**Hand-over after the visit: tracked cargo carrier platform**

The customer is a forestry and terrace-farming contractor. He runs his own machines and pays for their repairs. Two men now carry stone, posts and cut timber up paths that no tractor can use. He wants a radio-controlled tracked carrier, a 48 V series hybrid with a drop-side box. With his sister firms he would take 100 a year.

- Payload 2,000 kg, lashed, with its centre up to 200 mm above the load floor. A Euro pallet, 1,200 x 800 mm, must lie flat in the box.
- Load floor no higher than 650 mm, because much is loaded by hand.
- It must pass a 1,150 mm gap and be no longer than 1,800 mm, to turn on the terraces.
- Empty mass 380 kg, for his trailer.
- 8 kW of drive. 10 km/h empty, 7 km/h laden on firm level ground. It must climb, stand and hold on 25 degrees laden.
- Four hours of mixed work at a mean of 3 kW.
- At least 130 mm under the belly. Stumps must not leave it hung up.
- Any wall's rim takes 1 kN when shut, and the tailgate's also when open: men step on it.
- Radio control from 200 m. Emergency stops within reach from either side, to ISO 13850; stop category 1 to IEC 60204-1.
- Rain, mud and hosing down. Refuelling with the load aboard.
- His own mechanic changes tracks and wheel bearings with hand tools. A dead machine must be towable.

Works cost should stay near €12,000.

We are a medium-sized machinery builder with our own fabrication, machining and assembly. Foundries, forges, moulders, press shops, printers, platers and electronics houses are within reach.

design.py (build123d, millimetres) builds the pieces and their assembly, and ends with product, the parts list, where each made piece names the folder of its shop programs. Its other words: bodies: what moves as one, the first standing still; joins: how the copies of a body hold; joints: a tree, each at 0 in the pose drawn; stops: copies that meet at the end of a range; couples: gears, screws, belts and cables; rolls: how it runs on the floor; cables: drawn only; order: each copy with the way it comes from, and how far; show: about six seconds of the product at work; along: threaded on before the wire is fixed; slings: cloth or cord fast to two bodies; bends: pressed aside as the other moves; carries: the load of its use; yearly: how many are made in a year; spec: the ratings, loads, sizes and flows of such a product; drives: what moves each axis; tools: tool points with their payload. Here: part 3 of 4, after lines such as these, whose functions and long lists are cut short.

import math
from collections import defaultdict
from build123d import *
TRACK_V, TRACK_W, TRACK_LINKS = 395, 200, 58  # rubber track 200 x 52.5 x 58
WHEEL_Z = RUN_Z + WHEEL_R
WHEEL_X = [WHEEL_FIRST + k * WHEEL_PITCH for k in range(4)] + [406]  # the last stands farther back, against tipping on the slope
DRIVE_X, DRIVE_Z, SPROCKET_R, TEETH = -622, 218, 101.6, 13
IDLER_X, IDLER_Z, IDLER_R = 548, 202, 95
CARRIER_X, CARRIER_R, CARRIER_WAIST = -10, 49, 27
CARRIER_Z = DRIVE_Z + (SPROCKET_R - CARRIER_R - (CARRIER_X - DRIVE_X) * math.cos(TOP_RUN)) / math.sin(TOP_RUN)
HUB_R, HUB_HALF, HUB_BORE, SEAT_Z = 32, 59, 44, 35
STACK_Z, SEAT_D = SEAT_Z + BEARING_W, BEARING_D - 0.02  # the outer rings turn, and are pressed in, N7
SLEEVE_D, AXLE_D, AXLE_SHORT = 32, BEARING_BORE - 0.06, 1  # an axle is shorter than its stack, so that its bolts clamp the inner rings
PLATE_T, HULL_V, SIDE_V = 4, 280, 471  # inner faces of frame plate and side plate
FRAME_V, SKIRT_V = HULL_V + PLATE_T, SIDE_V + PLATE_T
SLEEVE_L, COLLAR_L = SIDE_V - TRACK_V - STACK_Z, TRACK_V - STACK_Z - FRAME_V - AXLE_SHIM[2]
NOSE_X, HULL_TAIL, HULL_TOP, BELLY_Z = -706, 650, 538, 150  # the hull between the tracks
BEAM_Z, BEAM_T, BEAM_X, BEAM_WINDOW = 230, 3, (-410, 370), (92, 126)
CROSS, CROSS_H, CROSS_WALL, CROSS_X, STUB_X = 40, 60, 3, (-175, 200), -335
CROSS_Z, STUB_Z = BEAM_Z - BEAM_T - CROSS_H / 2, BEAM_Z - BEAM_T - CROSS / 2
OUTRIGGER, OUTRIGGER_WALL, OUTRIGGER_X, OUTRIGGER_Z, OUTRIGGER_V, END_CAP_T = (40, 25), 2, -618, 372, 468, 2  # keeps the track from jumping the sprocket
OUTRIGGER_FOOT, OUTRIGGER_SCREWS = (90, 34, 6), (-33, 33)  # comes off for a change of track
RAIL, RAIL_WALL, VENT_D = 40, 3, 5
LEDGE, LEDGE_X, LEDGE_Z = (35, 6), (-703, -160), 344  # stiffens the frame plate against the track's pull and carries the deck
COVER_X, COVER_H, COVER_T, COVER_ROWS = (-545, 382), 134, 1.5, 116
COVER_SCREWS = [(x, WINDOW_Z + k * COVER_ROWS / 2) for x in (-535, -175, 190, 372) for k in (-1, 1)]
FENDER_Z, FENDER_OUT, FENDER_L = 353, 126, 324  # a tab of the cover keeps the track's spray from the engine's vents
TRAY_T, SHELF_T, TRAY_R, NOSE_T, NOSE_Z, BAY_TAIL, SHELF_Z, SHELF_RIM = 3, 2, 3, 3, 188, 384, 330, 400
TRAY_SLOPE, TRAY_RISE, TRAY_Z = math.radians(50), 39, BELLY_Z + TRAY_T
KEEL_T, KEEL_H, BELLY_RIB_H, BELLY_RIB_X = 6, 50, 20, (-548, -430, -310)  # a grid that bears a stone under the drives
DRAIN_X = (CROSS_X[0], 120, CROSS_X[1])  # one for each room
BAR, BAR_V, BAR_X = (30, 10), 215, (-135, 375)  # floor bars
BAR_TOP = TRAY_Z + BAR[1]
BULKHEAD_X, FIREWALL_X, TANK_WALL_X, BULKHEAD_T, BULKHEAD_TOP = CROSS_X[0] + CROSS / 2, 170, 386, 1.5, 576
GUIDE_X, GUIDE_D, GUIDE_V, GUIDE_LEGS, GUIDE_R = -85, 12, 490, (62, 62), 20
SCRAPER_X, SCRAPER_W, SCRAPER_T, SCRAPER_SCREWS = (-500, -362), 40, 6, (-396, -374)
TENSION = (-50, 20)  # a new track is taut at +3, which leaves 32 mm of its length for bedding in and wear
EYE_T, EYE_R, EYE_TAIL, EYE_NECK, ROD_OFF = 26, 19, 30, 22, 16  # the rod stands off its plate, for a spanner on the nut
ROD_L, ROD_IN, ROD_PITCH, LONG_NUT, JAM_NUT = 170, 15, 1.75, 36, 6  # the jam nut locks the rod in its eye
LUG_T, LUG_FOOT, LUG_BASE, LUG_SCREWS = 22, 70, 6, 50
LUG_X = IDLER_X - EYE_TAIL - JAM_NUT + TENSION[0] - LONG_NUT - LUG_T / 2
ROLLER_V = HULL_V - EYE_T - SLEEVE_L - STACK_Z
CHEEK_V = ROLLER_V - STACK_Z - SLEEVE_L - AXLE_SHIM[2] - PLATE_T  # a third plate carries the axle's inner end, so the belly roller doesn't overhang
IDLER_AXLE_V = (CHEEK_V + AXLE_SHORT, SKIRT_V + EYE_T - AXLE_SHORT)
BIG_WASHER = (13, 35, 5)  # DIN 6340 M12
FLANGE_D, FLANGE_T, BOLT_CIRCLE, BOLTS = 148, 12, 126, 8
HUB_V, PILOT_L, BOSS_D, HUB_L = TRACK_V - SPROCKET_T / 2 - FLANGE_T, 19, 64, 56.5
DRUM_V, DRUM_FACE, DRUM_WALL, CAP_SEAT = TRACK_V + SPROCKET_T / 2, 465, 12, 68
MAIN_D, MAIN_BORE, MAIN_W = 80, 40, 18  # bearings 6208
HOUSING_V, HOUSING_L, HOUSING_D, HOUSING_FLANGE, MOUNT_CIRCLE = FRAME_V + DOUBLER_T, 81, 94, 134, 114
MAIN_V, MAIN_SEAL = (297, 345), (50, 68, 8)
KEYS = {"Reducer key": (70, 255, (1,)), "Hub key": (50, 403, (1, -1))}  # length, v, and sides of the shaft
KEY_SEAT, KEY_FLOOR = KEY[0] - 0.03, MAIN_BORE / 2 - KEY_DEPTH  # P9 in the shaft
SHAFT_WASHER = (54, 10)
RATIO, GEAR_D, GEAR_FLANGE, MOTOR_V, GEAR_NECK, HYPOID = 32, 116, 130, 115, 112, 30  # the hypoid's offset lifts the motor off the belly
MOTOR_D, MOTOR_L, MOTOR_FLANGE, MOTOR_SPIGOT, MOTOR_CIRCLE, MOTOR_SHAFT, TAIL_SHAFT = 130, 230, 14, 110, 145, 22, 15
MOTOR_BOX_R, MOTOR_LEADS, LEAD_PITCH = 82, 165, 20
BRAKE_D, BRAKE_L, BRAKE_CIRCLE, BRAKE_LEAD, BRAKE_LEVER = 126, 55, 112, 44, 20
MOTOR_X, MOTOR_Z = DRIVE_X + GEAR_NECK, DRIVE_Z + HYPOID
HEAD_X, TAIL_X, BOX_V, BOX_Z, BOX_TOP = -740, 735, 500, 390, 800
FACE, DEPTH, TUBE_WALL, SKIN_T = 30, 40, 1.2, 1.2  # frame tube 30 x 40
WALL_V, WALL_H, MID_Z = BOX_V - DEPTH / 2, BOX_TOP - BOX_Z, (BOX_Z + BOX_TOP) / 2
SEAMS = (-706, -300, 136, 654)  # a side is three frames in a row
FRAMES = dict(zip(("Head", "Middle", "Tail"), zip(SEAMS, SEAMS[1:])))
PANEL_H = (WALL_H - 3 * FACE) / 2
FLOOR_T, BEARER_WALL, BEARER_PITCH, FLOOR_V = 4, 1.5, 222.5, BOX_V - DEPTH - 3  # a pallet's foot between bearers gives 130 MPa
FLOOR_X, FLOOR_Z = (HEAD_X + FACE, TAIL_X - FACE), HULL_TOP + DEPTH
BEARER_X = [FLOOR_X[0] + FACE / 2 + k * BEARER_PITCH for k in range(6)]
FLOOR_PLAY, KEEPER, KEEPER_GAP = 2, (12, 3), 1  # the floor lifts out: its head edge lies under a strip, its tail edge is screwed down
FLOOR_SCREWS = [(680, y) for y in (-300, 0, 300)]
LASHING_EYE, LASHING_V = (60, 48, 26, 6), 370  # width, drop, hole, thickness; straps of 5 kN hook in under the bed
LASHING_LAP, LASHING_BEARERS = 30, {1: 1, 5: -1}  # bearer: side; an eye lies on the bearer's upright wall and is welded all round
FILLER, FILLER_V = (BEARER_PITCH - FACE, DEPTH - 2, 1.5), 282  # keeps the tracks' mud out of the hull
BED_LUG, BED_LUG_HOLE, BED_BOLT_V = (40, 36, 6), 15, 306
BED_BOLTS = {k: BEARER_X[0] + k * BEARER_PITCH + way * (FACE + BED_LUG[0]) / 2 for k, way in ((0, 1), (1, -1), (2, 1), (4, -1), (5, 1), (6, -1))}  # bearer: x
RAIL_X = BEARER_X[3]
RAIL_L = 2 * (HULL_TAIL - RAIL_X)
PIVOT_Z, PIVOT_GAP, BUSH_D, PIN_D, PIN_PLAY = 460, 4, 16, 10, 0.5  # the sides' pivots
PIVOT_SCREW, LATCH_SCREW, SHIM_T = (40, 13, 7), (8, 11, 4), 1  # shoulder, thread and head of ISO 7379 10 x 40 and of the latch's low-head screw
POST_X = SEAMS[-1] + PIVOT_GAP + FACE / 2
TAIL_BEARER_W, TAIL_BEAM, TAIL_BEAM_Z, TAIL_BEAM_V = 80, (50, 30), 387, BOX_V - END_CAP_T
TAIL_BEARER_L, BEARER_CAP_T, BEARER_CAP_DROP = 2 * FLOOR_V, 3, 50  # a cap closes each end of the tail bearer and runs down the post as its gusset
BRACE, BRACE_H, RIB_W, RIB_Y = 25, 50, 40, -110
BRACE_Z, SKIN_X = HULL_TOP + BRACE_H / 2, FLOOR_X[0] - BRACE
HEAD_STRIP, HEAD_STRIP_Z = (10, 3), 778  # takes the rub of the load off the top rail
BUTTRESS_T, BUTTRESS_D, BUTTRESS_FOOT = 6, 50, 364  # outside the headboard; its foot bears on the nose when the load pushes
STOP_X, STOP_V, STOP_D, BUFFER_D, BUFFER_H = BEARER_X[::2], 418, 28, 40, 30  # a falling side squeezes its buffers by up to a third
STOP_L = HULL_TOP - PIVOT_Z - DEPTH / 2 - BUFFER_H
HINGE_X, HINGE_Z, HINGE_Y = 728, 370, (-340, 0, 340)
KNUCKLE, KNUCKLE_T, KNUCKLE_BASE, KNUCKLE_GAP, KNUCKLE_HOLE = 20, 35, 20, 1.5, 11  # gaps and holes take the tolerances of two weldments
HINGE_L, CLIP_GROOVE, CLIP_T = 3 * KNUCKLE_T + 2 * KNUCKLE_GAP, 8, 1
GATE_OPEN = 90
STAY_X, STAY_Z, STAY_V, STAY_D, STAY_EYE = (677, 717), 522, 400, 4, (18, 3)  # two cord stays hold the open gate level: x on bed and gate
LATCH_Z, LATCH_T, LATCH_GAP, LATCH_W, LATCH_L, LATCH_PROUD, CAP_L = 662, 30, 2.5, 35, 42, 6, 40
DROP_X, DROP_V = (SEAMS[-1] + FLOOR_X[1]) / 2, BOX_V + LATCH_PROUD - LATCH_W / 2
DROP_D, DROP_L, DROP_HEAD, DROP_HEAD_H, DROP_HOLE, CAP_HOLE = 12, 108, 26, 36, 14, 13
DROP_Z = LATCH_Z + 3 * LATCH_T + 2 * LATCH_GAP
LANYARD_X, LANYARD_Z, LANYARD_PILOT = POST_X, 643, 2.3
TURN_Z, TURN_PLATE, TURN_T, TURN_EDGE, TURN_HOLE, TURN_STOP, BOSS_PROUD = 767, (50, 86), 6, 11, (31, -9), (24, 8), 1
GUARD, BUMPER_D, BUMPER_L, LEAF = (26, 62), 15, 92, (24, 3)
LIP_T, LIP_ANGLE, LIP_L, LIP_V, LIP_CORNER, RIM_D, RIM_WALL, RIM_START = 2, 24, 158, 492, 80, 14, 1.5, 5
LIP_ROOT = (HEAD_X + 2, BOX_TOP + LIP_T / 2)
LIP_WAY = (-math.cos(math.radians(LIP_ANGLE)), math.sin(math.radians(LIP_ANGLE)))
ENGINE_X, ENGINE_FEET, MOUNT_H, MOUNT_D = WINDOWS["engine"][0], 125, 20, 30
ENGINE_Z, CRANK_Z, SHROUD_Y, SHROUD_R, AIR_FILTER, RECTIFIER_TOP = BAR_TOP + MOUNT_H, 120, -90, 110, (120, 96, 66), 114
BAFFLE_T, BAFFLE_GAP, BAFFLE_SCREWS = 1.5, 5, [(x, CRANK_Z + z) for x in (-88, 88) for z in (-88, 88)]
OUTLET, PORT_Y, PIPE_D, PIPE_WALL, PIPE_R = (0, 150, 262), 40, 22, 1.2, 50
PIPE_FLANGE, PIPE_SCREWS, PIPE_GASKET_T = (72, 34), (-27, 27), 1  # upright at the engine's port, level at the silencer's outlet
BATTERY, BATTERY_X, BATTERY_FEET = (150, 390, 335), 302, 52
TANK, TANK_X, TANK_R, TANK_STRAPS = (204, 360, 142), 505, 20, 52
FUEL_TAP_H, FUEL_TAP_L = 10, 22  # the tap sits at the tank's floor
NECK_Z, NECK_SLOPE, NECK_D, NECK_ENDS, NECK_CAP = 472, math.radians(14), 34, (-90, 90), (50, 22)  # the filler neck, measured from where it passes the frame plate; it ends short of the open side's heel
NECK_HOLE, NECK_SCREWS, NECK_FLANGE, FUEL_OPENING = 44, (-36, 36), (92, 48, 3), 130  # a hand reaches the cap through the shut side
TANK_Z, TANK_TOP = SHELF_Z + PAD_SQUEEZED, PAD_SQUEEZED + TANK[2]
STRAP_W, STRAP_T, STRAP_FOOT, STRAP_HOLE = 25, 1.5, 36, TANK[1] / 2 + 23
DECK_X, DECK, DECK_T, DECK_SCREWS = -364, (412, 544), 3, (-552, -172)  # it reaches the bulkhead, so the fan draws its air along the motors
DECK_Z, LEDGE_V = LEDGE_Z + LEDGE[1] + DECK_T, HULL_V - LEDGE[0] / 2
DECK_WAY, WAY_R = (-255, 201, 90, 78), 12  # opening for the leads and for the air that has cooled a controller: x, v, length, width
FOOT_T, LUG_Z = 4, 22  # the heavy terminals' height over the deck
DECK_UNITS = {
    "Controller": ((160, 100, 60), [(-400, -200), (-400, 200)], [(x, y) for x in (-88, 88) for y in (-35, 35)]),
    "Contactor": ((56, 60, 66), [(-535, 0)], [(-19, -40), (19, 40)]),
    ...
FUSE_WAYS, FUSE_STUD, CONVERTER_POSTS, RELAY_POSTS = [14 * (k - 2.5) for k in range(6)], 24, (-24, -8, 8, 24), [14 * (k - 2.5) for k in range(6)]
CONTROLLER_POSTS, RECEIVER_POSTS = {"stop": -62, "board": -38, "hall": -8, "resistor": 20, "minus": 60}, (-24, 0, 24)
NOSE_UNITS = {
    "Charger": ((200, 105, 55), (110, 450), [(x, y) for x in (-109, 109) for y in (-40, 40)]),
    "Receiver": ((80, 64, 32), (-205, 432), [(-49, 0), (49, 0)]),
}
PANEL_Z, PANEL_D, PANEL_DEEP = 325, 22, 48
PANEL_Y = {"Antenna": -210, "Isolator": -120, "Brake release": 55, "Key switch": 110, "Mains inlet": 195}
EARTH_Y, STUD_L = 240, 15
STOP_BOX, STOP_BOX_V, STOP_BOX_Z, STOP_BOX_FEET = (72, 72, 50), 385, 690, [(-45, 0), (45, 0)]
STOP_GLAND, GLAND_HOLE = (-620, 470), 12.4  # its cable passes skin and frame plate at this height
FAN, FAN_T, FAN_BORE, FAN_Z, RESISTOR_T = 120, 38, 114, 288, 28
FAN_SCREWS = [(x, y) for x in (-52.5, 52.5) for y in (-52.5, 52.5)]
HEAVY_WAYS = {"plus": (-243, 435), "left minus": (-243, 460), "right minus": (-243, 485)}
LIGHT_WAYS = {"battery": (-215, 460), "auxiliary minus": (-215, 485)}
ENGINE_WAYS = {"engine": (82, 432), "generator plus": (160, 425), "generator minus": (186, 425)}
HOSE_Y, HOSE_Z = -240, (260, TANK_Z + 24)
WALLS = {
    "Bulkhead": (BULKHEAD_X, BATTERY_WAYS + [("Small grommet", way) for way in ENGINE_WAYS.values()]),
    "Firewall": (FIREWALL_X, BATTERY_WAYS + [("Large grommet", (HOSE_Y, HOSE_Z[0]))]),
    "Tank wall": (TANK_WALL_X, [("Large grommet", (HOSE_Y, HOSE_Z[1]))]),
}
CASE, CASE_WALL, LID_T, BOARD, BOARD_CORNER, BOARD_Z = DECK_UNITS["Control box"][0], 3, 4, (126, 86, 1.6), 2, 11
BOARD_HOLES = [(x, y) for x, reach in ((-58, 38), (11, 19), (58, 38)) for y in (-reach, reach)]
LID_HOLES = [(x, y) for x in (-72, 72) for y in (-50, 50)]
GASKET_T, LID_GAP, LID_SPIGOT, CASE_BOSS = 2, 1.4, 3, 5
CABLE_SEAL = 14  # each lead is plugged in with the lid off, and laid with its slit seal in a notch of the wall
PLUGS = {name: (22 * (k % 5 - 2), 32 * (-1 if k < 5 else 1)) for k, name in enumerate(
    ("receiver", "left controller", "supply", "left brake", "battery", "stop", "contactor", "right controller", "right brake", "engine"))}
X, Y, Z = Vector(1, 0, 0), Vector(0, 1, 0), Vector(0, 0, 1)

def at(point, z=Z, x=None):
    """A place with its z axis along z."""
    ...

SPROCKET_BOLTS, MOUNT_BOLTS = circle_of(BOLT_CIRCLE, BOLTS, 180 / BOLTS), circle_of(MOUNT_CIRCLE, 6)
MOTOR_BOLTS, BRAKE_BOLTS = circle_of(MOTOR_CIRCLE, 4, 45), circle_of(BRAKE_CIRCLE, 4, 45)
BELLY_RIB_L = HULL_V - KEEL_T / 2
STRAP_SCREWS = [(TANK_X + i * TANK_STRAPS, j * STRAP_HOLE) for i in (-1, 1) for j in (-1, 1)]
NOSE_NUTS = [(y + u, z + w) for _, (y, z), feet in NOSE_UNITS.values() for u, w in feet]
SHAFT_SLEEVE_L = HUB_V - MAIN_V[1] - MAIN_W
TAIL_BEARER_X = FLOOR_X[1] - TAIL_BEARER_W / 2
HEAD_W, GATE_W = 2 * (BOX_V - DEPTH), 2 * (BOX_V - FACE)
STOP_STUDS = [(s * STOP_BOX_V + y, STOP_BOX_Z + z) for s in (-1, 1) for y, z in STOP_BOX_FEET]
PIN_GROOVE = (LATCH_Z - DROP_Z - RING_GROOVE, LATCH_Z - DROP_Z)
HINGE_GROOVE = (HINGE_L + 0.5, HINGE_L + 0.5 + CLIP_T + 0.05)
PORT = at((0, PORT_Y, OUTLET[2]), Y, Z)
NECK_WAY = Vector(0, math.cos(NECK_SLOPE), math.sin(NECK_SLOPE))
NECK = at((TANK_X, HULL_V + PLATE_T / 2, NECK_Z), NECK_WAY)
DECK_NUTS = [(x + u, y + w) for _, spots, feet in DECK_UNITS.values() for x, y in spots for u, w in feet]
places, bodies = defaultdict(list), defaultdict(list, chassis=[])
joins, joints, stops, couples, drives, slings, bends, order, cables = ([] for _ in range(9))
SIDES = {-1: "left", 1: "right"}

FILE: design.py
def put(piece, place, body="chassis"):
    """Places one more copy, and gives its name."""
    places[piece].append(place)
    bodies[body].append(f"{piece}-{len(places[piece])}")
    return bodies[body][-1]


def fit(steps, copies, *moves):
    """A step of assembly; moves lead from the copies' place outward."""
    step = {"put": [copies] if isinstance(copies, str) else copies}
    if len(moves) == 1:
        step.update({"from": list(moves[0].normalized()), "travel": moves[0].length})
    elif moves:
        step["path"] = [list(move) for move in moves]
    steps.append(step)
    return copies


def aside(steps, name):
    """Starts a group that is built aside, and gives its own steps."""
    steps.append({"group": name, "steps": []})
    return steps[-1]["steps"]


def weld(steps, piece, place, way, *onto, body="chassis"):
    """Puts a piece in the jig and MIG welds it to its neighbours."""
    copy = fit(steps, put(piece, place, body), *([way] if way else []))
    joins.extend([copy, other, "weld"] for other in onto)
    return copy


def press(steps, piece, place, way, into, body="chassis"):
    copy = fit(steps, put(piece, place, body), way)
    joins.append([copy, into, "press"])
    return copy


def snap(steps, piece, place, into):
    """A rubber piece that is pushed into its hole along its own z axis."""
    joins.append([fit(steps, put(piece, place), place.z_axis.direction * 20), into, "snap"])


def fasten(steps, piece, spots, travel, washer=None, body="chassis"):
    """Screws or nuts that come in along their own z axis, on washers (name, thickness) if any. Every screw in metal that has no lock nut goes in with medium threadlocker."""
    way = spots[0].z_axis.direction * travel
    if washer:
        fit(steps, [put(washer[0], spot, body) for spot in spots], way)
        spots = [spot * Pos(0, 0, washer[1]) for spot in spots]
    return fit(steps, [put(piece, spot, body) for spot in spots], way)


def with_nuts(steps, piece, place, nuts, way, *onto):
    """Nuts and studs (name, place, join) are pressed or welded in on the bench; then the piece is welded to its neighbours."""
    name = f"{piece.lower()} {len(places[piece]) + 1}"
    bench = aside(steps, name)
    copy = fit(bench, put(piece, place))
    for nut, spot, join in nuts:
        joins.append([copy, fit(bench, put(nut, spot), spot.z_axis.direction * (-20 if "stud" in nut else 20)), join])
    fit(steps, "@" + name, *([way] if way else []))
    joins.extend([copy, other, "weld"] for other in onto)
    return copy


def hinge(name, on, point, axis, **more):
    joints.append({"name": name, "type": "hinge", "on": on, "moves": name, "at": list(point), "axis": list(axis), **more})


def axial(s, x, v, z, inward=False):
    """A place on a crosswise axis, with z pointing outward."""
    return at((x, s * v, z), Y * (-s if inward else s))


def upright(s, v, thickness, x=0, z=0):
    """Stands a plate that is drawn in (x, z) with its inner face at v."""
    return at((x, v + thickness if s > 0 else -v, z), -Y)


def across(x, half, z):
    """A tube that runs from -half to +half in y."""
    return at((x, -half, z), Y)


WASHER_12, WASHER_10, LARGE_WASHER = ("Washer M12", 2.5), ("Washer M10", 2), ("Large washer", BIG_WASHER[2])


def lay_frame_plate(s, way, *onto):
    nuts = [("Weld nut M6", axial(s, x, HULL_V, z, True), "weld") for x, z in COVER_SCREWS]
    nuts += [("Weld nut M8", axial(s, OUTRIGGER_X + x, HULL_V, OUTRIGGER_Z, True), "weld") for x in OUTRIGGER_SCREWS]
    nuts.append(("Carrier nut", axial(s, CARRIER_X, HULL_V, CARRIER_Z, True), "weld"))
    return with_nuts(order, "Frame plate", upright(s, HULL_V, PLATE_T), nuts, way, *onto)


def lay_chassis():
    left = lay_frame_plate(-1, None)
    tray = weld(order, "Belly tray", Location(), Y * 100, left)
    keel = weld(order, "Keel", upright(1, -KEEL_T / 2, KEEL_T), Z * 450, tray)
    ribs = {s: [weld(order, "Belly rib", at((x - KEEL_T / 2, s * (HULL_V - BELLY_RIB_L / 2), TRAY_Z), X), Z * 450, tray, keel, *[left] * (s < 0)) for x in BELLY_RIB_X] for s in SIDES}
    nuts = [("Clinch nut M5", at((NOSE_X, y, z), -X), "press") for y, z in NOSE_NUTS] + [("Earth stud", at((NOSE_X, EARTH_Y, PANEL_Z), X), "press")]
    nose = with_nuts(order, "Nose plate", at((NOSE_X, 0, 0), X), nuts, -X * 100, left, tray, keel)
    nuts = [("Clinch nut M6", at((x, y, SHELF_Z - SHELF_T), -Z), "press") for x, y in STRAP_SCREWS]
    shelf = with_nuts(order, "Tail shelf", Location(), nuts, Y * 600, left, tray)
    for s in SIDES:
        weld(order, "Floor bar", Pos(0, s * BAR_V, TRAY_Z), Z * 450, tray)
        weld(order, "Roller cheek", upright(s, CHEEK_V, PLATE_T), X * 300, tray, shelf)
    walls = [weld(order, name, at((x, 0, 0), X), Z * 450, left, shelf if name == "Tank wall" else tray) for name, (x, _) in WALLS.items()]
    right = lay_frame_plate(1, Y * 100, tray, nose, shelf, *walls, *ribs[1])
    cross = [weld(order, "Crossmember", across(x, SIDE_V, CROSS_Z), Y * 1000, left, right) for x in CROSS_X]
    joins.append([cross[0], keel, "weld"])
    for s, frame in zip(SIDES, (left, right)):
        out = Y * s * 300
        weld(order, "Ledge", Pos(0, s * LEDGE_V, LEDGE_Z), -Y * s * 100, frame, nose)
        weld(order, "Drive doubler", axial(s, DRIVE_X, FRAME_V, DRIVE_Z), out, frame)
        nuts = [("Weld nut M12", at((x, s * BED_BOLT_V, HULL_TOP - RAIL_WALL), -Z), "weld") for x in BED_BOLTS.values()]
        with_nuts(order, "Rail", at((RAIL_X + s * RAIL_L / 2, s * FRAME_V, HULL_TOP), -X * s, Y * s), nuts, out, frame)
        stub = weld(order, "Beam stub", axial(s, STUB_X, FRAME_V, STUB_Z), out, frame)
        top = weld(order, "Beam top", at((0, s * TRACK_V, BEAM_Z - BEAM_T * (s > 0)), Z * s), out, frame, stub, *cross)
        side = weld(order, "Side plate", upright(s, SIDE_V, PLATE_T), out, top, stub, *cross)
        weld(order, "Roller ear", upright(s, SIDE_V, PLATE_T, CARRIER_X, CARRIER_Z), out, side)
        weld(order, "Track guide", at((GUIDE_X, s * GUIDE_V, BEAM_Z + GUIDE_D / 2), Z, X * s), out, top)
    for s in SIDES:
        fit(order, put("Scraper", Pos(0, s * TRACK_V, BEAM_Z - BEAM_T - SCRAPER_T)), -Z * 200)
        fasten(order, "Button screw M6", [Pos(x, s * TRACK_V, BEAM_Z) for x in SCRAPER_SCREWS], 350)
        snap(order, "Rod boot", at((BAY_TAIL, s * (HULL_V - ROD_OFF), IDLER_Z), -X), tray)
    for x in DRAIN_X:
        snap(order, "Drain plug", at((x, 0, BELLY_Z + TRAY_T / 2), -Z), tray)


def lay_hub(steps, piece, place, body, axle_body):
    """A wheel with its bearings, spacer and seals."""
    wheel, out = fit(steps, put(piece, place, body)), place.z_axis.direction
    for k, face in ((1, place), (-1, place * Rot(180, 0, 0))):
        if k < 0:
            fit(steps, put("Bearing spacer", place * Pos(0, 0, -SEAT_Z), axle_body), -out * 130)
        rings = put("Wheel bearing outer", face * Pos(0, 0, SEAT_Z), body), put("Wheel bearing inner", face * Pos(0, 0, SEAT_Z), axle_body)
        fit(steps, list(rings), out * k * 60)
        joins.append([rings[0], wheel, "press"])
        press(steps, "Wheel seal", face * Pos(0, 0, STACK_Z + 1), out * k * 40, wheel, body)
    return wheel


def lay_wheel(s, name, piece, x, z, *moves):
    place, out, steps = axial(s, x, TRACK_V, z), Y * s, aside(order, name)
    wheel = lay_hub(steps, piece, place, name, "chassis")
    fit(steps, put("Seal sleeve", place * Pos(0, 0, STACK_Z)), out * 50)
    fit(steps, put("Long sleeve", place * Pos(0, 0, -STACK_Z - COLLAR_L)), -out * 50)
    fit(order, "@" + name, *moves)
    fit(order, put("Axle shim", axial(s, x, FRAME_V, z)), *moves)
    if piece == "Carrier roller":
        fasten(order, "Carrier axle", [axial(s, x, SKIRT_V, z)], 260)
    else:
        fit(order, put("Wheel axle", place), -out * 210)
        fasten(order, "Bolt M12", [axial(s, x, SKIRT_V, z)], 60, WASHER_12)
        fasten(order, "Bolt M12", [axial(s, x, HULL_V, z, True)], 40, LARGE_WASHER)
    hinge(name, "chassis", place.position, Y)
    return wheel

def lay_idler(s):
    side, out = SIDES[s], Y * s
    slide, idler, roller = f"{side} tensioner", f"{side} idler", f"{side} belly roller"
    place, steps = axial(s, IDLER_X, TRACK_V, IDLER_Z), aside(order, idler)
    wheel = lay_hub(steps, "Idler", place, idler, slide)
    fit(steps, put("Seal sleeve", place * Pos(0, 0, STACK_Z), slide), out * 50)
    fit(steps, put("Long sleeve", place * Pos(0, 0, -STACK_Z - COLLAR_L), slide), -out * 50)
    fit(order, "@" + idler, X * 250)
    fit(order, put("Axle shim", axial(s, IDLER_X, FRAME_V, IDLER_Z), slide), X * 250)
    run_off, nuts = -TENSION[0] / ROD_PITCH * 360, []
    for where, face, way in (("outer", SKIRT_V, 1), ("inner", HULL_V, -1)):
        nut, y, away = f"{side} {where} nut", s * (face + way * ROD_OFF), out * way
        lug = put("Tension lug", at((LUG_X - LUG_T / 2, y, IDLER_Z), X, away.cross(X)))
        fit(order, lug, X * 300)
        fasten(order, "Button screw M8", [at((LUG_X, s * (face + way * LUG_BASE), IDLER_Z + k * LUG_SCREWS / 2), away) for k in (-1, 1)], 40)
        fasten(order, "Lock nut M8", [at((LUG_X, s * (face - way * PLATE_T), IDLER_Z + k * LUG_SCREWS / 2), -away) for k in (-1, 1)], 20)
        steps = aside(order, nut)
        fit(steps, put("Tension eye", axial(s, IDLER_X, face, IDLER_Z, way < 0), slide))
        fit(steps, put("Tension rod", at((IDLER_X - EYE_TAIL + ROD_IN, y, IDLER_Z), X), slide), -X * 40)
        jam = fit(steps, put("Jam nut", at((IDLER_X - EYE_TAIL, y, IDLER_Z), -X, Z), slide), -X * 160)
        copy = fit(steps, put("Tension nut", at((LUG_X + LUG_T / 2, y, IDLER_Z), X, Z), nut), -X * 120)
        fit(order, "@" + nut, X * 320)
        joints.append({"name": nut, "type": "screw", "on": slide, "moves": nut, "at": [LUG_X, y, IDLER_Z], "axis": [1, 0, 0], "pitch": ROD_PITCH, "range": [0, run_off]})
        stops.extend([{"joint": nut, "at": 0, "between": [copy, lug]}, {"joint": nut, "at": run_off, "between": [copy, jam]}])
        nuts.append((nut, copy, lug))
    drum, steps = at((IDLER_X, s * ROLLER_V, IDLER_Z), Y), aside(order, roller)
    lay_hub(steps, "Belly roller", drum, roller, slide)
    for k in (-1, 1):
        fit(steps, put("Seal sleeve", at((IDLER_X, s * ROLLER_V + k * STACK_Z, IDLER_Z), Y * k), slide), Y * k * 50)
    fit(order, "@" + roller, X * 250)
    fit(order, put("Axle shim", axial(s, IDLER_X, CHEEK_V + PLATE_T, IDLER_Z), slide), X * 250)
    axle = fit(order, put("Idler axle", axial(s, IDLER_X, IDLER_AXLE_V[0], IDLER_Z), slide), out * 430)
    fasten(order, "Bolt M12", [axial(s, IDLER_X, IDLER_AXLE_V[1] + AXLE_SHORT, IDLER_Z)], 60, LARGE_WASHER, slide)
    fasten(order, "Bolt M12", [axial(s, IDLER_X, IDLER_AXLE_V[0] - AXLE_SHORT, IDLER_Z, True)], 40, LARGE_WASHER, slide)
    # The two nuts take the track's pull, and the axle's end bolts then clamp the setting; the bolts' turn is left out
    joints.insert(0, {"name": slide, "type": "slide", "on": "chassis", "moves": slide, "at": list(place.position), "axis": [1, 0, 0], "range": list(TENSION),
                      "after": {nut: run_off for nut, _, _ in nuts}, "holds_by": list(nuts[0][1:])})
    stops.extend({"joint": slide, "at": end, "between": [axle, f"Side plate-{1 + (s > 0)}"]} for end in TENSION)
    hinge(idler, slide, place.position, Y)
    hinge(roller, slide, drum.position, Y)
    return wheel


def lay_drive(s):
    side, out = SIDES[s], Y * s
    drive, rotor = f"{side} drive", f"{side} rotor"

    def on(v):
        return axial(s, DRIVE_X, v, DRIVE_Z)

    steps, flange = aside(order, f"{side} gear motor"), at((MOTOR_X, s * MOTOR_V, MOTOR_Z), -X, out)
    case = put("Right reducer case" if s > 0 else "Reducer case", on(HULL_V))
    gears = fit(steps, [case, put("Reducer output", on(HULL_V), drive), put("Reducer input", at((DRIVE_X, s * MOTOR_V, MOTOR_Z), X, Z), rotor)])
    motor = fit(steps, [put("Motor case", flange), put("Motor rotor", at(flange.position, -X, Z), rotor)], X * 80)
    fasten(steps, "Screw M8", [flange * Pos(x, y, -MOTOR_FLANGE) * Rot(180, 0, 0) for x, y in MOTOR_BOLTS], 260)
    back = at((MOTOR_X + MOTOR_L, s * MOTOR_V, MOTOR_Z), X, Z)
    fit(steps, [put("Brake coil", back), put("Brake disc", back, rotor)], X * 60)
    fasten(steps, "Brake screw", [back * Pos(x, y, BRAKE_L) for x, y in BRAKE_BOLTS], 90)
    fit(order, f"@{side} gear motor", -out * 20, Z * 55, -out * 36, Z * 400)

    steps = aside(order, f"{side} output")
    shaft = fit(steps, put("Drive shaft", on(0), drive))
    for v, way in zip(MAIN_V, (-out, out)):
        if v == MAIN_V[1]:
            fit(steps, put("Ring spacer", on(MAIN_V[0] + MAIN_W)), out * 130)
        rings = fit(steps, [put("Main bearing outer", on(v)), put("Main bearing inner", on(v), drive)], way * 110)
        joins.append([rings[1], shaft, "press"])
    housing = fit(steps, put("Bearing housing", on(HOUSING_V)), out * 160)  # its shoulder and the reducer's spigot hold the outer rings, with 0.5 of end play
    press(steps, "Main seal", on(HOUSING_V + HOUSING_L - MAIN_SEAL[2] - 1), out * 90, housing)
    fit(steps, put("Shaft sleeve", on(HUB_V - SHAFT_SLEEVE_L), drive), out * 90)
    for key, (_, v, sides) in KEYS.items():
        for k in sides:
            press(steps, key, at((DRIVE_X + k * KEY_FLOOR, s * v, DRIVE_Z), X * k), X * k * 70, shaft, drive)
    fit(order, f"@{side} output", out * 300)
    fasten(order, "Screw M10", [on(HOUSING_V + FLANGE_T) * Pos(*p) for p in MOUNT_BOLTS], 260)
    fit(order, put("Sprocket hub", on(HUB_V), drive), out * 160)
    sprocket = fit(order, put("Sprocket", on(HUB_V + FLANGE_T), drive), out * 52, -X * 260)
    fasten(order, "Shaft bolt", [on(HUB_V + HUB_L)], 110, ("Shaft washer", SHAFT_WASHER[1]), drive)
    drum = fit(order, put("Sprocket drum", on(DRUM_V), drive), out * 130)
    fasten(order, "Sprocket bolt", [on(DRUM_FACE) * Pos(*p) for p in SPROCKET_BOLTS], 150, WASHER_10, drive)
    press(order, "Hub cap", on(DRUM_FACE), out * 70, drum, drive)

    hinge(drive, "chassis", on(TRACK_V).position, Y)
    hinge(rotor, "chassis", flange.position, X)
    couples.append({"follows": rotor, "drive": drive, "ratio": s * RATIO, "between": [gears[2], gears[1]], "unit": True})
    # 15 Nm rated and 28 Nm peak at the motor, 93% through the reducer; 7,800 rpm gives 10 km/h
    drives.append({"joint": drive, "by": motor, "rated": 445, "peak": 830, "speed": 1460, "brake": True})
    return sprocket


def lay_running_gear():
    driven = {}
    for s, side in SIDES.items():
        idler = lay_idler(s)  # before the last wheel, whose rim would bar the way to the tension lug's nuts
        driven[s] = {f"{side} wheel {k + 1}": lay_wheel(s, f"{side} wheel {k + 1}", "Road wheel", x, WHEEL_Z, -Z * 150) for k, x in enumerate(WHEEL_X)}
        driven[s][f"{side} carrier"] = lay_wheel(s, f"{side} carrier", "Carrier roller", CARRIER_X, CARRIER_Z, Z * 100, Y * s * 260)
        driven[s][f"{side} idler"] = idler
    for s, side in SIDES.items():
        sprocket, track = lay_drive(s), put("Track", at((0, s * TRACK_V, 0), -Y))
        order.append({"put": [track], "in_place": "wound"})
        couples.extend({"follows": joint, "drive": f"{side} drive", "between": [wheel, sprocket], "belt": track} for joint, wheel in driven[s].items())
        steps, out, foot_v = aside(order, f"{side} outrigger"), Y * s, FRAME_V + OUTRIGGER_FOOT[2]
        foot = weld(steps, "Outrigger foot", axial(s, OUTRIGGER_X, FRAME_V, OUTRIGGER_Z), None)
        arm = weld(steps, "Outrigger", at((OUTRIGGER_X, s * foot_v, OUTRIGGER_Z), out, X * s), out * 40, foot)
        weld(steps, "Outrigger cap", axial(s, OUTRIGGER_X, OUTRIGGER_V, OUTRIGGER_Z), out * 40, arm)
        fit(order, f"@{side} outrigger", out * 260)
        fasten(order, "Outrigger screw", [axial(s, OUTRIGGER_X + x, foot_v, OUTRIGGER_Z) for x in OUTRIGGER_SCREWS], 260)


def lay_electrics():
    for sheet, (x, ways) in WALLS.items():
        for name, (y, z) in ways:
            snap(order, name, at((x + BULKHEAD_T / 2, y, z), -X if sheet == "Tank wall" else X), f"{sheet}-1")
    for s in SIDES:
        fasten(order, "Gland", [axial(s, STOP_GLAND[0], FRAME_V, STOP_GLAND[1])], 30)
        fasten(order, "Gland nut", [axial(s, STOP_GLAND[0], HULL_V, STOP_GLAND[1], True)], 30)
    steps, grid = aside(order, "fan"), at((BULKHEAD_X, 0, FAN_Z), -X)
    fit(steps, put("Brake resistor", grid))
    fit(steps, put("Fan", grid * Pos(0, 0, RESISTOR_T)), -X * 50)
    fasten(steps, "Fan screw", [grid * Pos(x, y, RESISTOR_T + FAN_T) for x, y in FAN_SCREWS], 70)
    fit(order, "@fan", Z * 360)
    fasten(order, "Screw M5", [at((BULKHEAD_X + BULKHEAD_T, y, FAN_Z + z), X) for y, z in FAN_SCREWS], 70)
    fasten(order, "Earth nut", [at((NOSE_X + NOSE_T, EARTH_Y, PANEL_Z), X)], 40)
    for name, (_, (y, z), feet) in NOSE_UNITS.items():
        place = at((NOSE_X + NOSE_T, y, z), X)
        fit(order, put(name, place), Z * 200)
        fasten(order, "Screw M5", [place * Pos(u, w, FOOT_T) for u, w in feet], 90)
    for name, y in PANEL_Y.items():
        outer, inner = at((NOSE_X, y, PANEL_Z), -X), at((NOSE_X + NOSE_T, y, PANEL_Z), X)
        if name == "Isolator":
            fit(order, put(name, inner * Rot(180, 0, 0)), X * 100, Z * 300)
            fasten(order, "Panel nut", [outer], 70)
        else:
            fit(order, put(name, outer), -X * 90)
            fit(order, put("Panel nut", inner), X * 100, Z * 300)

    steps = aside(order, "deck")
    deck = fit(steps, put("Deck", Pos(0, 0, DECK_Z - DECK_T)))
    for x, y in DECK_NUTS:
        press(steps, "Clinch nut M5", at((x, y, DECK_Z - DECK_T), -Z), -Z * 20, deck)
    for s in SIDES:
        joins.append([fit(steps, put("Edge trim", Pos(DECK_WAY[0], s * DECK_WAY[1], DECK_Z - DECK_T)), Z * 20), deck, "snap"])
    fit(order, "@deck", Z * 300)
    fasten(order, "Button screw M6", [Pos(x, s * LEDGE_V, DECK_Z) for x in DECK_SCREWS for s in SIDES], 300)
    for name, (_, spots, feet) in DECK_UNITS.items():
        for x, y in spots:
            fit(order, put(name, Pos(x, y, DECK_Z)), Z * 300)
            fasten(order, "Screw M5", [Pos(x + u, y + w, DECK_Z + FOOT_T) for u, w in feet], 300)
    case = Pos(*DECK_UNITS["Control box"][1][0], DECK_Z)
    fit(order, put("Control board", case * Pos(0, 0, BOARD_Z)), Z * 300)
    fasten(order, "Tapping screw", [case * Pos(x, y, BOARD_Z + BOARD[2]) for x, y in BOARD_HOLES], 300)
    fit(order, [put("Cable seal", case * Pos(x, math.copysign(CASE[1] - CASE_WALL, y) / 2, CASE[2])) for x, y in PLUGS.values()], Z * 300)
    fit(order, put("Lid gasket", case * Pos(0, 0, CASE[2])), Z * 300)
    lid = case * Pos(0, 0, CASE[2] + LID_GAP)
    fit(order, put("Control lid", lid), Z * 300)
    fasten(order, "Lid screw", [lid * Pos(x, y, LID_T) for x, y in LID_HOLES], 300)


def lay_power():
    feet = [(ENGINE_X + i * ENGINE_FEET, j * BAR_V) for i in (-1, 1) for j in (-1, 1)]
    fasten(order, "Engine mount", [Pos(x, y, BAR_TOP) for x, y in feet], 420)
    engine = Pos(ENGINE_X, 0, ENGINE_Z)
    outlet = engine * at(OUTLET, Y)
    steps = aside(order, "range extender")
    fit(steps, put("Range extender", engine))
    fit(steps, put("Exhaust gasket", engine * PORT), Y * 200)
    fit(steps, put("Silencer", engine), Y * 200)
    fasten(steps, "Screw M6", [engine * PORT * Pos(x, 0, PIPE_GASKET_T + PLATE_T) for x in PIPE_SCREWS], 200)
    fit(steps, put("Baffle", engine * at((0, SHROUD_Y, 0), -Y)), -Y * 160)
    fasten(steps, "Button screw M6", [engine * at((x, SHROUD_Y - BAFFLE_T, z), -Y) for x, z in BAFFLE_SCREWS], 150)
    fit(order, "@range extender", Z * 420)
    fasten(order, "Lock nut M8", [Pos(x, y, ENGINE_Z + FOOT_T) for x, y in feet], 400)
    fit(order, put("Battery", Pos(BATTERY_X, 0, BAR_TOP)), Z * 420)
    fasten(order, "Battery screw", [Pos(BATTERY_X + i * BATTERY_FEET, j * BAR_V, BAR_TOP + FOOT_T) for i in (-1, 1) for j in (-1, 1)], 420)
    joins.append([fit(order, put("Tank pad", Pos(TANK_X, 0, SHELF_Z)), Z * 250), "Tail shelf-1", "glue"])  # self-adhesive back
    fit(order, put("Tank", Pos(TANK_X, 0, TANK_Z)), Z * 250)
    fit(order, [put("Tank strap", at((TANK_X + k * TANK_STRAPS, 0, SHELF_Z), Z, Y)) for k in (-1, 1)], Z * 250)
    fasten(order, "Button screw M6", [Pos(x, y, SHELF_Z + STRAP_T) for x, y in STRAP_SCREWS], 250)
    fit(order, put("Fuel neck", NECK), NECK_WAY * 300)
    fasten(order, "Button screw M8", [axial(1, TANK_X + x, FRAME_V + NECK_FLANGE[2], NECK_Z) for x in NECK_SCREWS], 260)
    fasten(order, "Lock nut M8", [axial(1, TANK_X + x, HULL_V, NECK_Z, True) for x in NECK_SCREWS], 20)
    for s, piece in zip(SIDES, ("Side cover", "Exhaust cover")):
        fit(order, put(piece, at((ENGINE_X, s * FRAME_V, FENDER_Z), Y * s, Z)), Y * s * 260)
        fasten(order, "Cover screw", [axial(s, x, FRAME_V + COVER_T, z) for x, z in COVER_SCREWS], 260)
    fit(order, put("Exhaust gasket", outlet), Y * 200)
    pipe = aside(order, "exhaust")
    flange = weld(pipe, "Exhaust flange", outlet * Pos(0, 0, PIPE_GASKET_T), None)
    weld(pipe, "Exhaust pipe", engine * Pos(*OUTLET) * Pos(0, PIPE_GASKET_T), Y * 30, flange)  # TIG
    fit(order, "@exhaust", Y * 360)
    fasten(order, "Screw M6", [outlet * Pos(x, 0, PIPE_GASKET_T + PLATE_T) for x in PIPE_SCREWS], 200)


def lay_bed():
    steps, z, down = aside(order, "bed"), HULL_TOP + DEPTH / 2, -Z * 250
    edges = [weld(steps, "Edge rail", at((FLOOR_X[0], -(FLOOR_V - FACE / 2), z), X), None)]
    bearers = [weld(steps, "Bearer", across(x, FLOOR_V - FACE, z), Y * 60, edges[0]) for x in BEARER_X]
    edges.append(weld(steps, "Edge rail", at((FLOOR_X[0], FLOOR_V - FACE / 2, z), X), Y * 60, *bearers))
    tail = weld(steps, "Tail bearer", across(TAIL_BEARER_X, FLOOR_V, z), X * 90, *edges)
    for x, y in FLOOR_SCREWS:
        weld(steps, "Screw boss", at((x, y, FLOOR_Z), -Z), Z * 60, tail)
    caps, posts, buffers = {}, {}, {s: [] for s in SIDES}
    for s in SIDES:
        for x, *ends in zip(BEARER_X, bearers, bearers[1:] + [tail]):
            weld(steps, "Filler", axial(s, x + BEARER_PITCH / 2, FILLER_V, z), Z * 60, *ends)
        for k, x in BED_BOLTS.items():
            weld(steps, "Bed lug", Pos(x, s * BED_BOLT_V, HULL_TOP), down, (bearers + [tail])[k])
        for k, way in LASHING_BEARERS.items():
            weld(steps, "Lashing eye", at((BEARER_X[k] + way * FACE / 2, s * LASHING_V, HULL_TOP + LASHING_LAP), X * way, Y * way), down, bearers[k])
        weld(steps, "Stay bracket", upright(s, STAY_V, PLATE_T), down, tail)
        for x in STOP_X:
            weld(steps, "Wall stop", Pos(x, s * STOP_V, HULL_TOP - STOP_L), down, bearers[BEARER_X.index(x)])
        caps[s] = weld(steps, "Bearer cap", upright(s, FLOOR_V, BEARER_CAP_T), Y * s * 60, tail)
        posts[s] = weld(steps, "Tail post", Pos(POST_X, s * WALL_V, TAIL_BEAM_Z), Y * s * 60, caps[s])
        weld(steps, "Pivot bush", at((POST_X + FACE / 2, s * WALL_V, PIVOT_Z), -X), X * 80, posts[s])
        weld(steps, "Post cap", at((DROP_X, s * (BOX_V - DEPTH), LATCH_Z), Z, Y * s), Z * 60, posts[s])
    x, z = POST_X - FACE / 2 + TAIL_BEAM[0] / 2, TAIL_BEAM_Z - TAIL_BEAM[1] / 2
    beam = weld(steps, "Tail beam", across(x, TAIL_BEAM_V, z), -Z * 60, *posts.values())
    for s in SIDES:
        weld(steps, "Beam cap", axial(s, x, TAIL_BEAM_V, z), Y * s * 60, beam)
    for y in HINGE_Y:
        for start in (-HINGE_L / 2, HINGE_L / 2 - KNUCKLE_T):
            weld(steps, "Knuckle", at((HINGE_X, y + start, HINGE_Z), Y), X * 60, beam)

    head, x = aside(steps, "headboard"), HEAD_X + FACE / 2
    rails = [weld(head, "Head rail", across(x, HEAD_W / 2, BOX_Z + FACE / 2), None)]
    uprights = [weld(head, "Head post", Pos(x, s * WALL_V, BOX_Z), Y * s * 60, rails[0]) for s in SIDES]
    rails.append(weld(head, "Head rail", across(x, HEAD_W / 2, BOX_TOP - FACE / 2), Z * 60, *uprights))
    brace = weld(head, "Head brace", across(FLOOR_X[0] - BRACE / 2, HEAD_W / 2, BRACE_Z), X * 60, *uprights)
    rib = weld(head, "Head rib", Pos(FLOOR_X[0] - BRACE / 2, RIB_Y, BRACE_Z + BRACE_H / 2), X * 60, brace, rails[1])
    weld(head, "Floor keeper", Pos(FLOOR_X[0] + KEEPER[0] / 2, 0, FLOOR_Z + FLOOR_T + KEEPER_GAP), X * 60, brace)
    studs = [("Clinch stud", at((SKIN_X, y, z), -X), "press") for y, z in STOP_STUDS]
    skin = with_nuts(head, "Head skin", at((SKIN_X, 0, MID_Z), -X), studs, -X * 60, brace, rib, *rails, *uprights)
    weld(head, "Head strip", at((FLOOR_X[0], 0, HEAD_STRIP_Z), X), X * 60, rails[1])
    for s, post in zip(SIDES, uprights):
        weld(head, "Pivot bush", at((HEAD_X, s * WALL_V, PIVOT_Z), X), -X * 60, post)
        weld(head, "Screw boss", axial(s, x, BOX_V + BOSS_PROUD, TURN_Z, True), Y * s * 60, post)
        weld(head, "Pin guard", axial(s, HEAD_X + 1, BOX_V, PIVOT_Z - 6), Y * s * 60, post)
        weld(head, "Latch stop", axial(s, x, BOX_V, TURN_Z + TURN_EDGE + TURN_STOP[1] / 2), Y * s * 60, post)
        weld(head, "Buttress", upright(s, HULL_V - BUTTRESS_T, BUTTRESS_T), -X * 80, skin, *rails)
    lip = weld(head, "Lip", Location(), Z * 100, rails[1])
    slope = Vector(LIP_WAY[0], 0, LIP_WAY[1])
    under = Y.cross(slope) * -1
    weld(head, "Lip rim", at(Vector(LIP_ROOT[0], 0, LIP_ROOT[1]) + under * ((LIP_T + RIM_D) / 2), under, slope), -X * 200, lip)
    fit(steps, "@headboard", -X * 80)
    joins.extend([brace, other, "weld"] for other in (bearers[0], *edges))
    for s in SIDES:
        box = at((SKIN_X - SKIN_T, s * STOP_BOX_V, STOP_BOX_Z), -X)
        fit(steps, put("Stop button", box), -X * 120)
        fasten(steps, "Lock nut M5", [box * Pos(u, w, FOOT_T) for u, w in STOP_BOX_FEET], 100)
        snap(steps, "Small grommet", at((SKIN_X - SKIN_T / 2, s * STOP_BOX_V, STOP_GLAND[1]), -X), skin)
        buffers[s] = fit(steps, [put("Buffer", Pos(x, s * STOP_V, HULL_TOP - STOP_L)) for x in STOP_X], down)
    fit(order, "@bed", Z * 250)
    fasten(order, "Bolt M12", [Pos(x, s * BED_BOLT_V, HULL_TOP + BED_LUG[2]) for x in BED_BOLTS.values() for s in SIDES], 300, WASHER_12)
    floor = fit(order, put("Floor", Pos(sum(FLOOR_X) / 2, 0, FLOOR_Z)), X * 15, Z * 300)
    fasten(order, "Floor screw", [Pos(x, y, FLOOR_Z + FLOOR_T) for x, y in FLOOR_SCREWS], 300)
    return floor, tail, caps, buffers


def lay_side(s, cap, buffer):
    name, out, y = f"{SIDES[s]} side", Y * s * 80, s * WALL_V
    steps, last, bottoms = aside(order, name), [], []

    def part(piece, place, *onto, way=out):
        return weld(steps, piece, place, way if steps else None, *onto, body=name)

    for frame, (a, b) in FRAMES.items():
        bottom = part(f"{frame} frame rail", at((a + FACE / 2, y, BOX_Z + FACE / 2), X, -Z))
        stiles = [part("Pivot stile" if x in (SEAMS[0], SEAMS[-1]) else "Stile", at((x - k * FACE / 2, y, BOX_Z + FACE / 2), Z, X * k), bottom, *(last if k < 0 else [])) for x, k in ((a, -1), (b, 1))]
        top = part(f"{frame} frame rail", at((a + FACE / 2, y, BOX_TOP - FACE / 2), X, Z), *stiles)
        rib = part(f"{frame} frame rib", at((a + FACE, y, MID_Z), X, Z), *stiles)
        for k, rail in ((-1, bottom), (1, top)):
            part("Fuel panel" if (frame, s, k) == ("Tail", 1, -1) else f"{frame} panel", axial(s, (a + b) / 2, WALL_V - SKIN_T / 2, MID_Z + k * (FACE + PANEL_H) / 2), rail, rib, *stiles)
        for stile, x, k in zip(stiles, (a, b), (-1, 1)):
            if x in (SEAMS[0], SEAMS[-1]):
                part("Pivot boss", at((x, y, PIVOT_Z), -X * k), stile, way=X * k * 60)
        last = stiles[1:]
        bottoms.append(bottom)
    part("Latch lug", Pos(SEAMS[-1], s * DROP_V, LATCH_Z + LATCH_T + LATCH_GAP), *last, way=X * 60)
    fit(order, "@" + name, out)
    fit(order, put("Pivot screw", at((SEAMS[0] - PIVOT_SCREW[0], y, PIVOT_Z), -X), name), -X * 200)
    fit(order, put("Pivot screw", at((SEAMS[-1] + PIVOT_SCREW[0], y, PIVOT_Z), X), name), X * 100)

    seat = BOX_V + BOSS_PROUD
    latch, pivot = f"{SIDES[s]} head latch", Vector(HEAD_X + FACE / 2, s * seat, TURN_Z)
    fit(order, put("Shim", axial(s, pivot.X, seat, TURN_Z)), out)
    blade = fit(order, put("Turn latch", upright(s, seat + SHIM_T, TURN_T, pivot.X, TURN_Z), latch), out)
    spring = fit(order, put("Disc spring", axial(s, pivot.X, seat + SHIM_T + TURN_T, TURN_Z)), out)
    fit(order, put("Latch screw", axial(s, pivot.X, seat + LATCH_SCREW[0], TURN_Z)), out)
    hinge(latch, "chassis", pivot, Y, range=[0, 90], holds_by=[spring, blade])
    stops.extend({"joint": latch, "at": end, "between": [blade, f"Latch stop-{1 + (s > 0)}"]} for end in (0, 90))
    # Drop pin and turn latch hold the side shut; it is let down onto its buffers by hand
    hinge(name, "chassis", (0, y, PIVOT_Z), -X * s, range=[0, 90], after={latch: 90}, holds_by="hand")
    stops.extend([{"joint": name, "at": 0, "between": [last[0], cap]}, {"joint": name, "at": 90, "between": [bottoms[0], buffer]}])


def lay_gate(bearer):
    name, x, out = "gate", TAIL_X - FACE / 2, X * 80
    steps = aside(order, name)

    def part(piece, place, *onto, way=out):
        return weld(steps, piece, place, way if steps else None, *onto, body=name)

    bottom = part("Gate rail", at((x, FACE / 2 - BOX_V, BOX_Z + FACE / 2), Y, -Z))
    stiles = [part("Gate stile", at((x, s * (BOX_V - FACE / 2), BOX_Z + FACE / 2), Z, Y * s), bottom) for s in SIDES]
    top = part("Gate rail", at((x, FACE / 2 - BOX_V, BOX_TOP - FACE / 2), Y, Z), *stiles)
    brace = part("Gate brace", across(FLOOR_X[1] + BRACE / 2, GATE_W / 2, BRACE_Z), *stiles)
    part("Gate skin", at((FLOOR_X[1] + BRACE, 0, MID_Z), X), bottom, top, brace, *stiles)
    for s, stile in zip(SIDES, stiles):
        part("Latch lug", at((FLOOR_X[1], s * DROP_V, DROP_Z - LATCH_T), Z, -X), stile, way=-X * 60)
        part("Pin guard", axial(s, FLOOR_X[1] + 1, BOX_V, PIVOT_Z + 10), stile, way=Y * s * 40)
        part("Stay lug", upright(s, STAY_V, PLATE_T, STAY_X[1], HULL_TOP), brace, way=-X * 60)
        part("Corner bumper", Pos(TAIL_X - BUMPER_D / 2 - 2, s * (BOX_V + BUMPER_D / 2), LATCH_Z), stile, way=Y * s * 40)
    part("Latch leaf", at((TAIL_X, BOX_V - FACE / 2, LATCH_Z + BUMPER_L / 2), X), stiles[1])
    for y in HINGE_Y:
        part("Knuckle", at((HINGE_X, y - KNUCKLE_T / 2, HINGE_Z), Y, -Z), bottom, way=-Z * 40)
    fit(order, "@gate", X * 120)
    for y in HINGE_Y:
        pin = at((HINGE_X, y - HINGE_L / 2, HINGE_Z), Y)
        rod = fit(order, put("Hinge pin", pin), -Y * 130, X * 60)
        joins.append([fit(order, put("Hinge clip", pin * Pos(0, 0, HINGE_GROOVE[0]) * Rot(0, 0, 180)), X * 50), rod, "snap"])
    for s in SIDES:
        eye_v, under_side = STAY_V - STAY_EYE[1], (-X * 100, -Z * 160, Y * s * 200)
        slings.append([fit(order, put("Gate stay", upright(s, eye_v, STAY_EYE[1], STAY_X[0], STAY_Z)), -Y * s * 40), "chassis", name])
        for x, body in zip(STAY_X, ("chassis", name)):
            fit(order, put("Button screw M8", axial(s, x, eye_v, STAY_Z, True), body), -Y * s * 40, *under_side)
            fit(order, put("Lock nut M8", axial(s, x, STAY_V + PLATE_T, STAY_Z), body), Y * s * 20, *under_side)
    # The drop pins hold the gate shut; it is let down by hand until its stays are taut, and 45 N at the rim lift it
    hinge(name, "chassis", (HINGE_X, 0, HINGE_Z), Y, range=[0, GATE_OPEN], holds_by="hand")
    stops.append({"joint": name, "at": 0, "between": [brace, bearer]})
    for k, (s, side) in enumerate(SIDES.items(), 1):
        pin, seat = f"{side} drop pin", Pos(DROP_X, s * DROP_V, DROP_Z)
        steps = aside(order, pin)
        shaft = fit(steps, put("Drop pin", seat, pin))
        catch = fit(steps, put("Pin ring", seat * Pos(0, 0, PIN_GROOVE[0]), pin), -Z * 30)
        joins.append([catch, shaft, "snap"])
        bends.append([catch, f"Post cap-{k}"])
        fit(order, "@" + pin, Z * 150)
        fasten(order, "Tapping screw", [axial(s, LANYARD_X, BOX_V, LANYARD_Z)], 40)
        joints.append({"name": pin, "type": "slide", "on": "chassis", "moves": pin, "at": list(seat.position), "axis": [0, 0, 1], "range": [0, 120], "loose": True})


lay_chassis()
lay_running_gear()
lay_electrics()
lay_power()
floor, tail_bearer, bearer_caps, buffers = lay_bed()
for side_sign in SIDES:
    lay_side(side_sign, bearer_caps[side_sign], buffers[side_sign][0])
lay_gate(tail_bearer)

# ---------------------------------------------------------------- harness
RED, DARK, ORANGE, GREY, YELLOW = "red rubber", "black rubber", "orange rubber", "grey rubber", "yellow rubber"
POST, DROP_LINE, HEAVY_Z = 8, NOSE_X + 124, DECK_Z + LUG_Z
PLUG_X, RECTIFIER_X = BATTERY_X - 18, ENGINE_X - 132


def lead(d, finish, *corners, start="chassis"):
    """A cable along corners, with bends of a little over three diameters; its ties, lugs and service slack are left out"""
    points = [Vector(*corner) for corner in corners]
    ways = [(b - a).normalized() for a, b in zip(points, points[1:])]
    through = [(points[0], ways[0])]
    for corner, a, b in zip(points[1:], ways, ways[1:]):
        back = 3.3 * d * math.tan(math.radians(a.get_angle(b)) / 2)
        through += [(corner - a * back, a), (corner + b * back, b)]
    through.append((points[-1], ways[-1]))
    cables.append({"d": d, "finish": finish, "through": [["chassis" if k else start, list(point), list(way)] for k, (point, way) in enumerate(through)]})


def on_top(name, dx, dy=0, copy=0):
    """The tip of a terminal on top of a deck unit."""
    size, spots, _ = DECK_UNITS[name]
    return spots[copy][0] + dx, spots[copy][1] + dy, DECK_Z + size[2] + POST


def on_nose(name, dy):
    size, (y, z), _ = NOSE_UNITS[name]
    return NOSE_X + NOSE_T + size[2] + POST, y + dy, z


def rising(point, z):
    return point, (*point[:2], z)


def falling(point, z):
    return rising(point, z)[::-1]

def from_board(plug, z):
    """Up from a socket, out through the seal beside it, and up to the height z."""
    (x, y), (u, w) = DECK_UNITS["Control box"][1][0], PLUGS[plug]
    seal = DECK_Z + CASE[2] - CABLE_SEAL / 2
    return *rising((x + u, y + w, DECK_Z + BOARD_Z + BOARD[2]), seal), *rising((x + u, y + math.copysign(CASE[1] / 2 + 26, w), seal), z)


def to_panel(name, z, beside=0):
    """Down behind the charger, and into the back of a panel unit."""
    x, y = DROP_LINE, PANEL_Y[name] + beside
    return (x, y, z), (x, y, PANEL_Z), (NOSE_X + PANEL_DEEP, y, PANEL_Z)


def to_rectifier(way):
    y, z = ENGINE_WAYS[way]
    return falling((RECTIFIER_X, y, ENGINE_Z + RECTIFIER_TOP), z)


def lay_traction_leads():
    (fuse_l, _, _), [(fuse_x, fuse_y)], _ = DECK_UNITS["Main fuse"]
    (relay_l, relay_w, _), [(relay_x, _)], _ = DECK_UNITS["Contactor"]
    (drive_l, _, _), controllers, _ = DECK_UNITS["Controller"]
    isolator, turn, low, high = NOSE_X + NOSE_T + PANEL_DEEP, BULKHEAD_X - 43, HEAVY_WAYS["left minus"], HEAVY_WAYS["right minus"]
    lead(11, RED, (PLUG_X, *HEAVY_WAYS["plus"]), (turn, *HEAVY_WAYS["plus"]), (turn, fuse_y, HEAVY_Z), (fuse_x + fuse_l / 2, fuse_y, HEAVY_Z))
    lead(11, RED, (fuse_x - fuse_l / 2, fuse_y, HEAVY_Z), (-400, fuse_y, HEAVY_Z), (-480, fuse_y, HEAVY_Z + 16), (-565, fuse_y, HEAVY_Z + 16), (-630, fuse_y, PANEL_Z + 12), (isolator, fuse_y, PANEL_Z + 12))
    lead(11, RED, (isolator - 20, PANEL_Y["Isolator"] + 29, PANEL_Z), (isolator - 20, 0, PANEL_Z), (-595, 0, HEAVY_Z), (relay_x - relay_l / 2 - POST, 0, HEAVY_Z))
    posts = [{name: on_top("Controller", x, copy=k) for name, x in CONTROLLER_POSTS.items()} for k in (0, 1)]
    lead(11, DARK, (PLUG_X, *low), (-200, *low), (-280, controllers[0][1], low[1]), *falling(posts[0]["minus"], low[1]))
    lead(11, DARK, (PLUG_X, *high), (posts[1]["minus"][0], *high), *falling(posts[1]["minus"], high[1]))
    for (s, side), (x, y), post in zip(SIDES.items(), controllers, posts):
        lead(11, RED, (relay_x, s * (relay_w / 2 + POST), HEAVY_Z), (relay_x, y, HEAVY_Z), (x - drive_l / 2 - POST, y, HEAVY_Z))
        for phase in (-1, 0, 1):
            down, top, gland = -263 + 12 * phase, (y + s * phase * LEAD_PITCH, HEAVY_Z + 10), (s * (MOTOR_V + MOTOR_BOX_R), MOTOR_Z - phase * LEAD_PITCH)
            lead(9, ORANGE, (x + drive_l / 2 + POST, *top), (down, *top), (down, *gland), (MOTOR_X + MOTOR_LEADS, *gland))
        hall, plug = MOTOR_X + MOTOR_LEADS - 35, MOTOR_V + MOTOR_BOX_R + 15 + POST
        lead(6, GREY, *rising(post["hall"], 445), (-365, s * 233, 445), *falling((-288, s * 233, MOTOR_Z), 445), (hall, s * 245, MOTOR_Z), (hall, s * plug, MOTOR_Z))
        grid = BULKHEAD_X - RESISTOR_T / 2
        lead(7, ORANGE, *rising(post["resistor"], 447), (-350, s * 219, 447), *falling((-236, s * 219, 320), 447), (grid, s * 230, FAN_Z), (grid, s * (FAN / 2 + POST), FAN_Z))
        lead(6, GREY, *from_board(f"{side} controller", 465), *falling(post["board"], 465))
        start, brake = from_board(f"{side} brake", 436), (s * MOTOR_V, MOTOR_Z + BRAKE_LEAD)
        lead(6, DARK, *start, (start[0][0], s * 150, 436), *falling((-222, s * 203, brake[1]), 436), (-186, *brake), (MOTOR_X + MOTOR_L + BRAKE_L + 6, *brake))
        y = PANEL_Y["Brake release"] + s * 5  # Bowden cables to the brakes' levers
        lead(5, DARK, (NOSE_X + PANEL_DEEP, y, PANEL_Z), (-560, y, PANEL_Z), (-420, s * MOTOR_V, PANEL_Z), (MOTOR_X + MOTOR_L + BRAKE_LEVER, s * MOTOR_V, PANEL_Z))
    return posts


def lay_supply_leads():
    charge, convert, feed, negative, generator_minus, generator_plus = (on_top("Fuse box", x) for x in FUSE_WAYS)
    to_board, converter_plus, converter_minus, to_fan = (on_top("Converter", x) for x in CONVERTER_POSTS)
    lead(11, RED, *rising(on_top("Main fuse", FUSE_STUD), 470), *falling(feed, 470))
    way = LIGHT_WAYS["auxiliary minus"]
    lead(7, DARK, *rising(negative, way[1]), (negative[0], *way), (PLUG_X, *way))
    for post, finish, name in ((generator_minus, DARK, "generator minus"), (generator_plus, RED, "generator plus")):
        lead(7, finish, *rising(post, ENGINE_WAYS[name][1]), (post[0], *ENGINE_WAYS[name]), *to_rectifier(name))
    lead(9, DARK, *rising(charge, 450), (-500, *on_nose("Charger", 20)[1:]), on_nose("Charger", 20))
    lead(8, "blue rubber", on_nose("Charger", 85), *to_panel("Mains inlet", 450))
    inlet, earth = (PANEL_Y["Mains inlet"] + 7, PANEL_Z), (EARTH_Y, PANEL_Z)
    lead(4, "#9bb82a rubber", (NOSE_X + PANEL_DEEP, *inlet), (NOSE_X + 70, *inlet), (NOSE_X + 70, *earth), (NOSE_X + STUD_L, *earth))  # protective earth
    lead(5, RED, *rising(on_top("Contactor", -14), 450), *to_panel("Key switch", 450, -5))
    lead(5, RED, *to_panel("Key switch", 425, 5)[::-1], (-500, 50, 425), (-340, 50, 425), *falling(converter_plus, 425))
    lead(5, DARK, *rising(convert, 420), *falling(converter_minus, 420))
    fan = BULKHEAD_X - RESISTOR_T - FAN_T / 2
    lead(5, DARK, *rising(to_fan, 425), (-232, -60, 425), *falling((-232, -172, 330), 425), (fan, -120, 330), (fan, -FAN / 2, 330))
    start = from_board("supply", 430)
    lead(6, DARK, *start, (start[0][0], -30, 430), *falling(to_board, 430))
    low, high = HOSE_Z  # the fuel hose is one length, clipped at tank and carburettor, and lies well below the battery's plugs
    carburettor, tap = (-122, ENGINE_Z + 260), TANK_Z + FUEL_TAP_H
    lead(9, DARK, (TANK_X, -TANK[1] / 2 - FUEL_TAP_L, tap), (TANK_X, HOSE_Y, tap), (420, HOSE_Y, high), (350, HOSE_Y, high), (260, HOSE_Y, low), (135, HOSE_Y, low), (135, *carburettor), (ENGINE_X + AIR_FILTER[0] / 2, *carburettor))


def lay_control_leads(controllers):
    aerial, radio_stop, radio = (on_nose("Receiver", y) for y in RECEIVER_POSTS)
    lead(5, DARK, aerial, (DROP_LINE - 20, *aerial[1:]), (DROP_LINE - 20, PANEL_Y["Antenna"], PANEL_Z), to_panel("Antenna", 0)[-1])
    lead(6, GREY, *from_board("receiver", radio[2]), (-560, *radio[1:]), radio)
    way = LIGHT_WAYS["battery"]
    lead(6, GREY, *from_board("battery", way[1]), (-200, *way), (PLUG_X, *way))
    lead(6, DARK, *from_board("contactor", 450), *falling(on_top("Contactor", 14, 16), 450))
    lead(6, GREY, *from_board("engine", ENGINE_WAYS["engine"][1]), *to_rectifier("engine"))
    relay = [on_top("Safety relay", 0, y) for y in RELAY_POSTS]
    lead(5, YELLOW, *rising(relay[2], 455), (-480, -30, 455), (-560, radio_stop[1], 455), (-620, *radio_stop[1:]), radio_stop)
    start = from_board("stop", 459)
    lead(6, YELLOW, *start, (start[0][0], 30, 459), (-290, 30, 459), *falling(relay[3], 459))
    (x, z), outside = STOP_GLAND, SKIN_X - SKIN_T - STOP_BOX[2] / 2
    for s, post, button, ramp in zip(SIDES, controllers, (relay[0], relay[5]), (relay[1], relay[4])):
        lead(5, YELLOW, *rising(ramp, 520), *falling(post["stop"], 520))
        y = s * STOP_BOX_V
        lead(6, YELLOW, *rising(button, 505), (-560, s * 200, 505), (x, s * 235, z), (x, y, z), *rising((outside, y, z), STOP_BOX_Z - STOP_BOX[1] / 2 - POST))


def lay_lanyards():
    """A coiled wire ties each drop pin to its post; its turns are left out"""
    z, clear = DROP_Z + DROP_HEAD_H / 2, BOX_V + LATCH_PROUD + 10
    for s, side in SIDES.items():
        lead(3, "grey rubber", (DROP_X, s * (DROP_V + DROP_HEAD / 2), z), (DROP_X, s * clear, z), (LANYARD_X, s * clear, LANYARD_Z), (LANYARD_X, s * (BOX_V + 2.4), LANYARD_Z), start=f"{side} drop pin")


lay_supply_leads()
lay_control_leads(lay_traction_leads())
lay_lanyards()


def copies(name, shape):
    return [place * shape for place in places[name]]
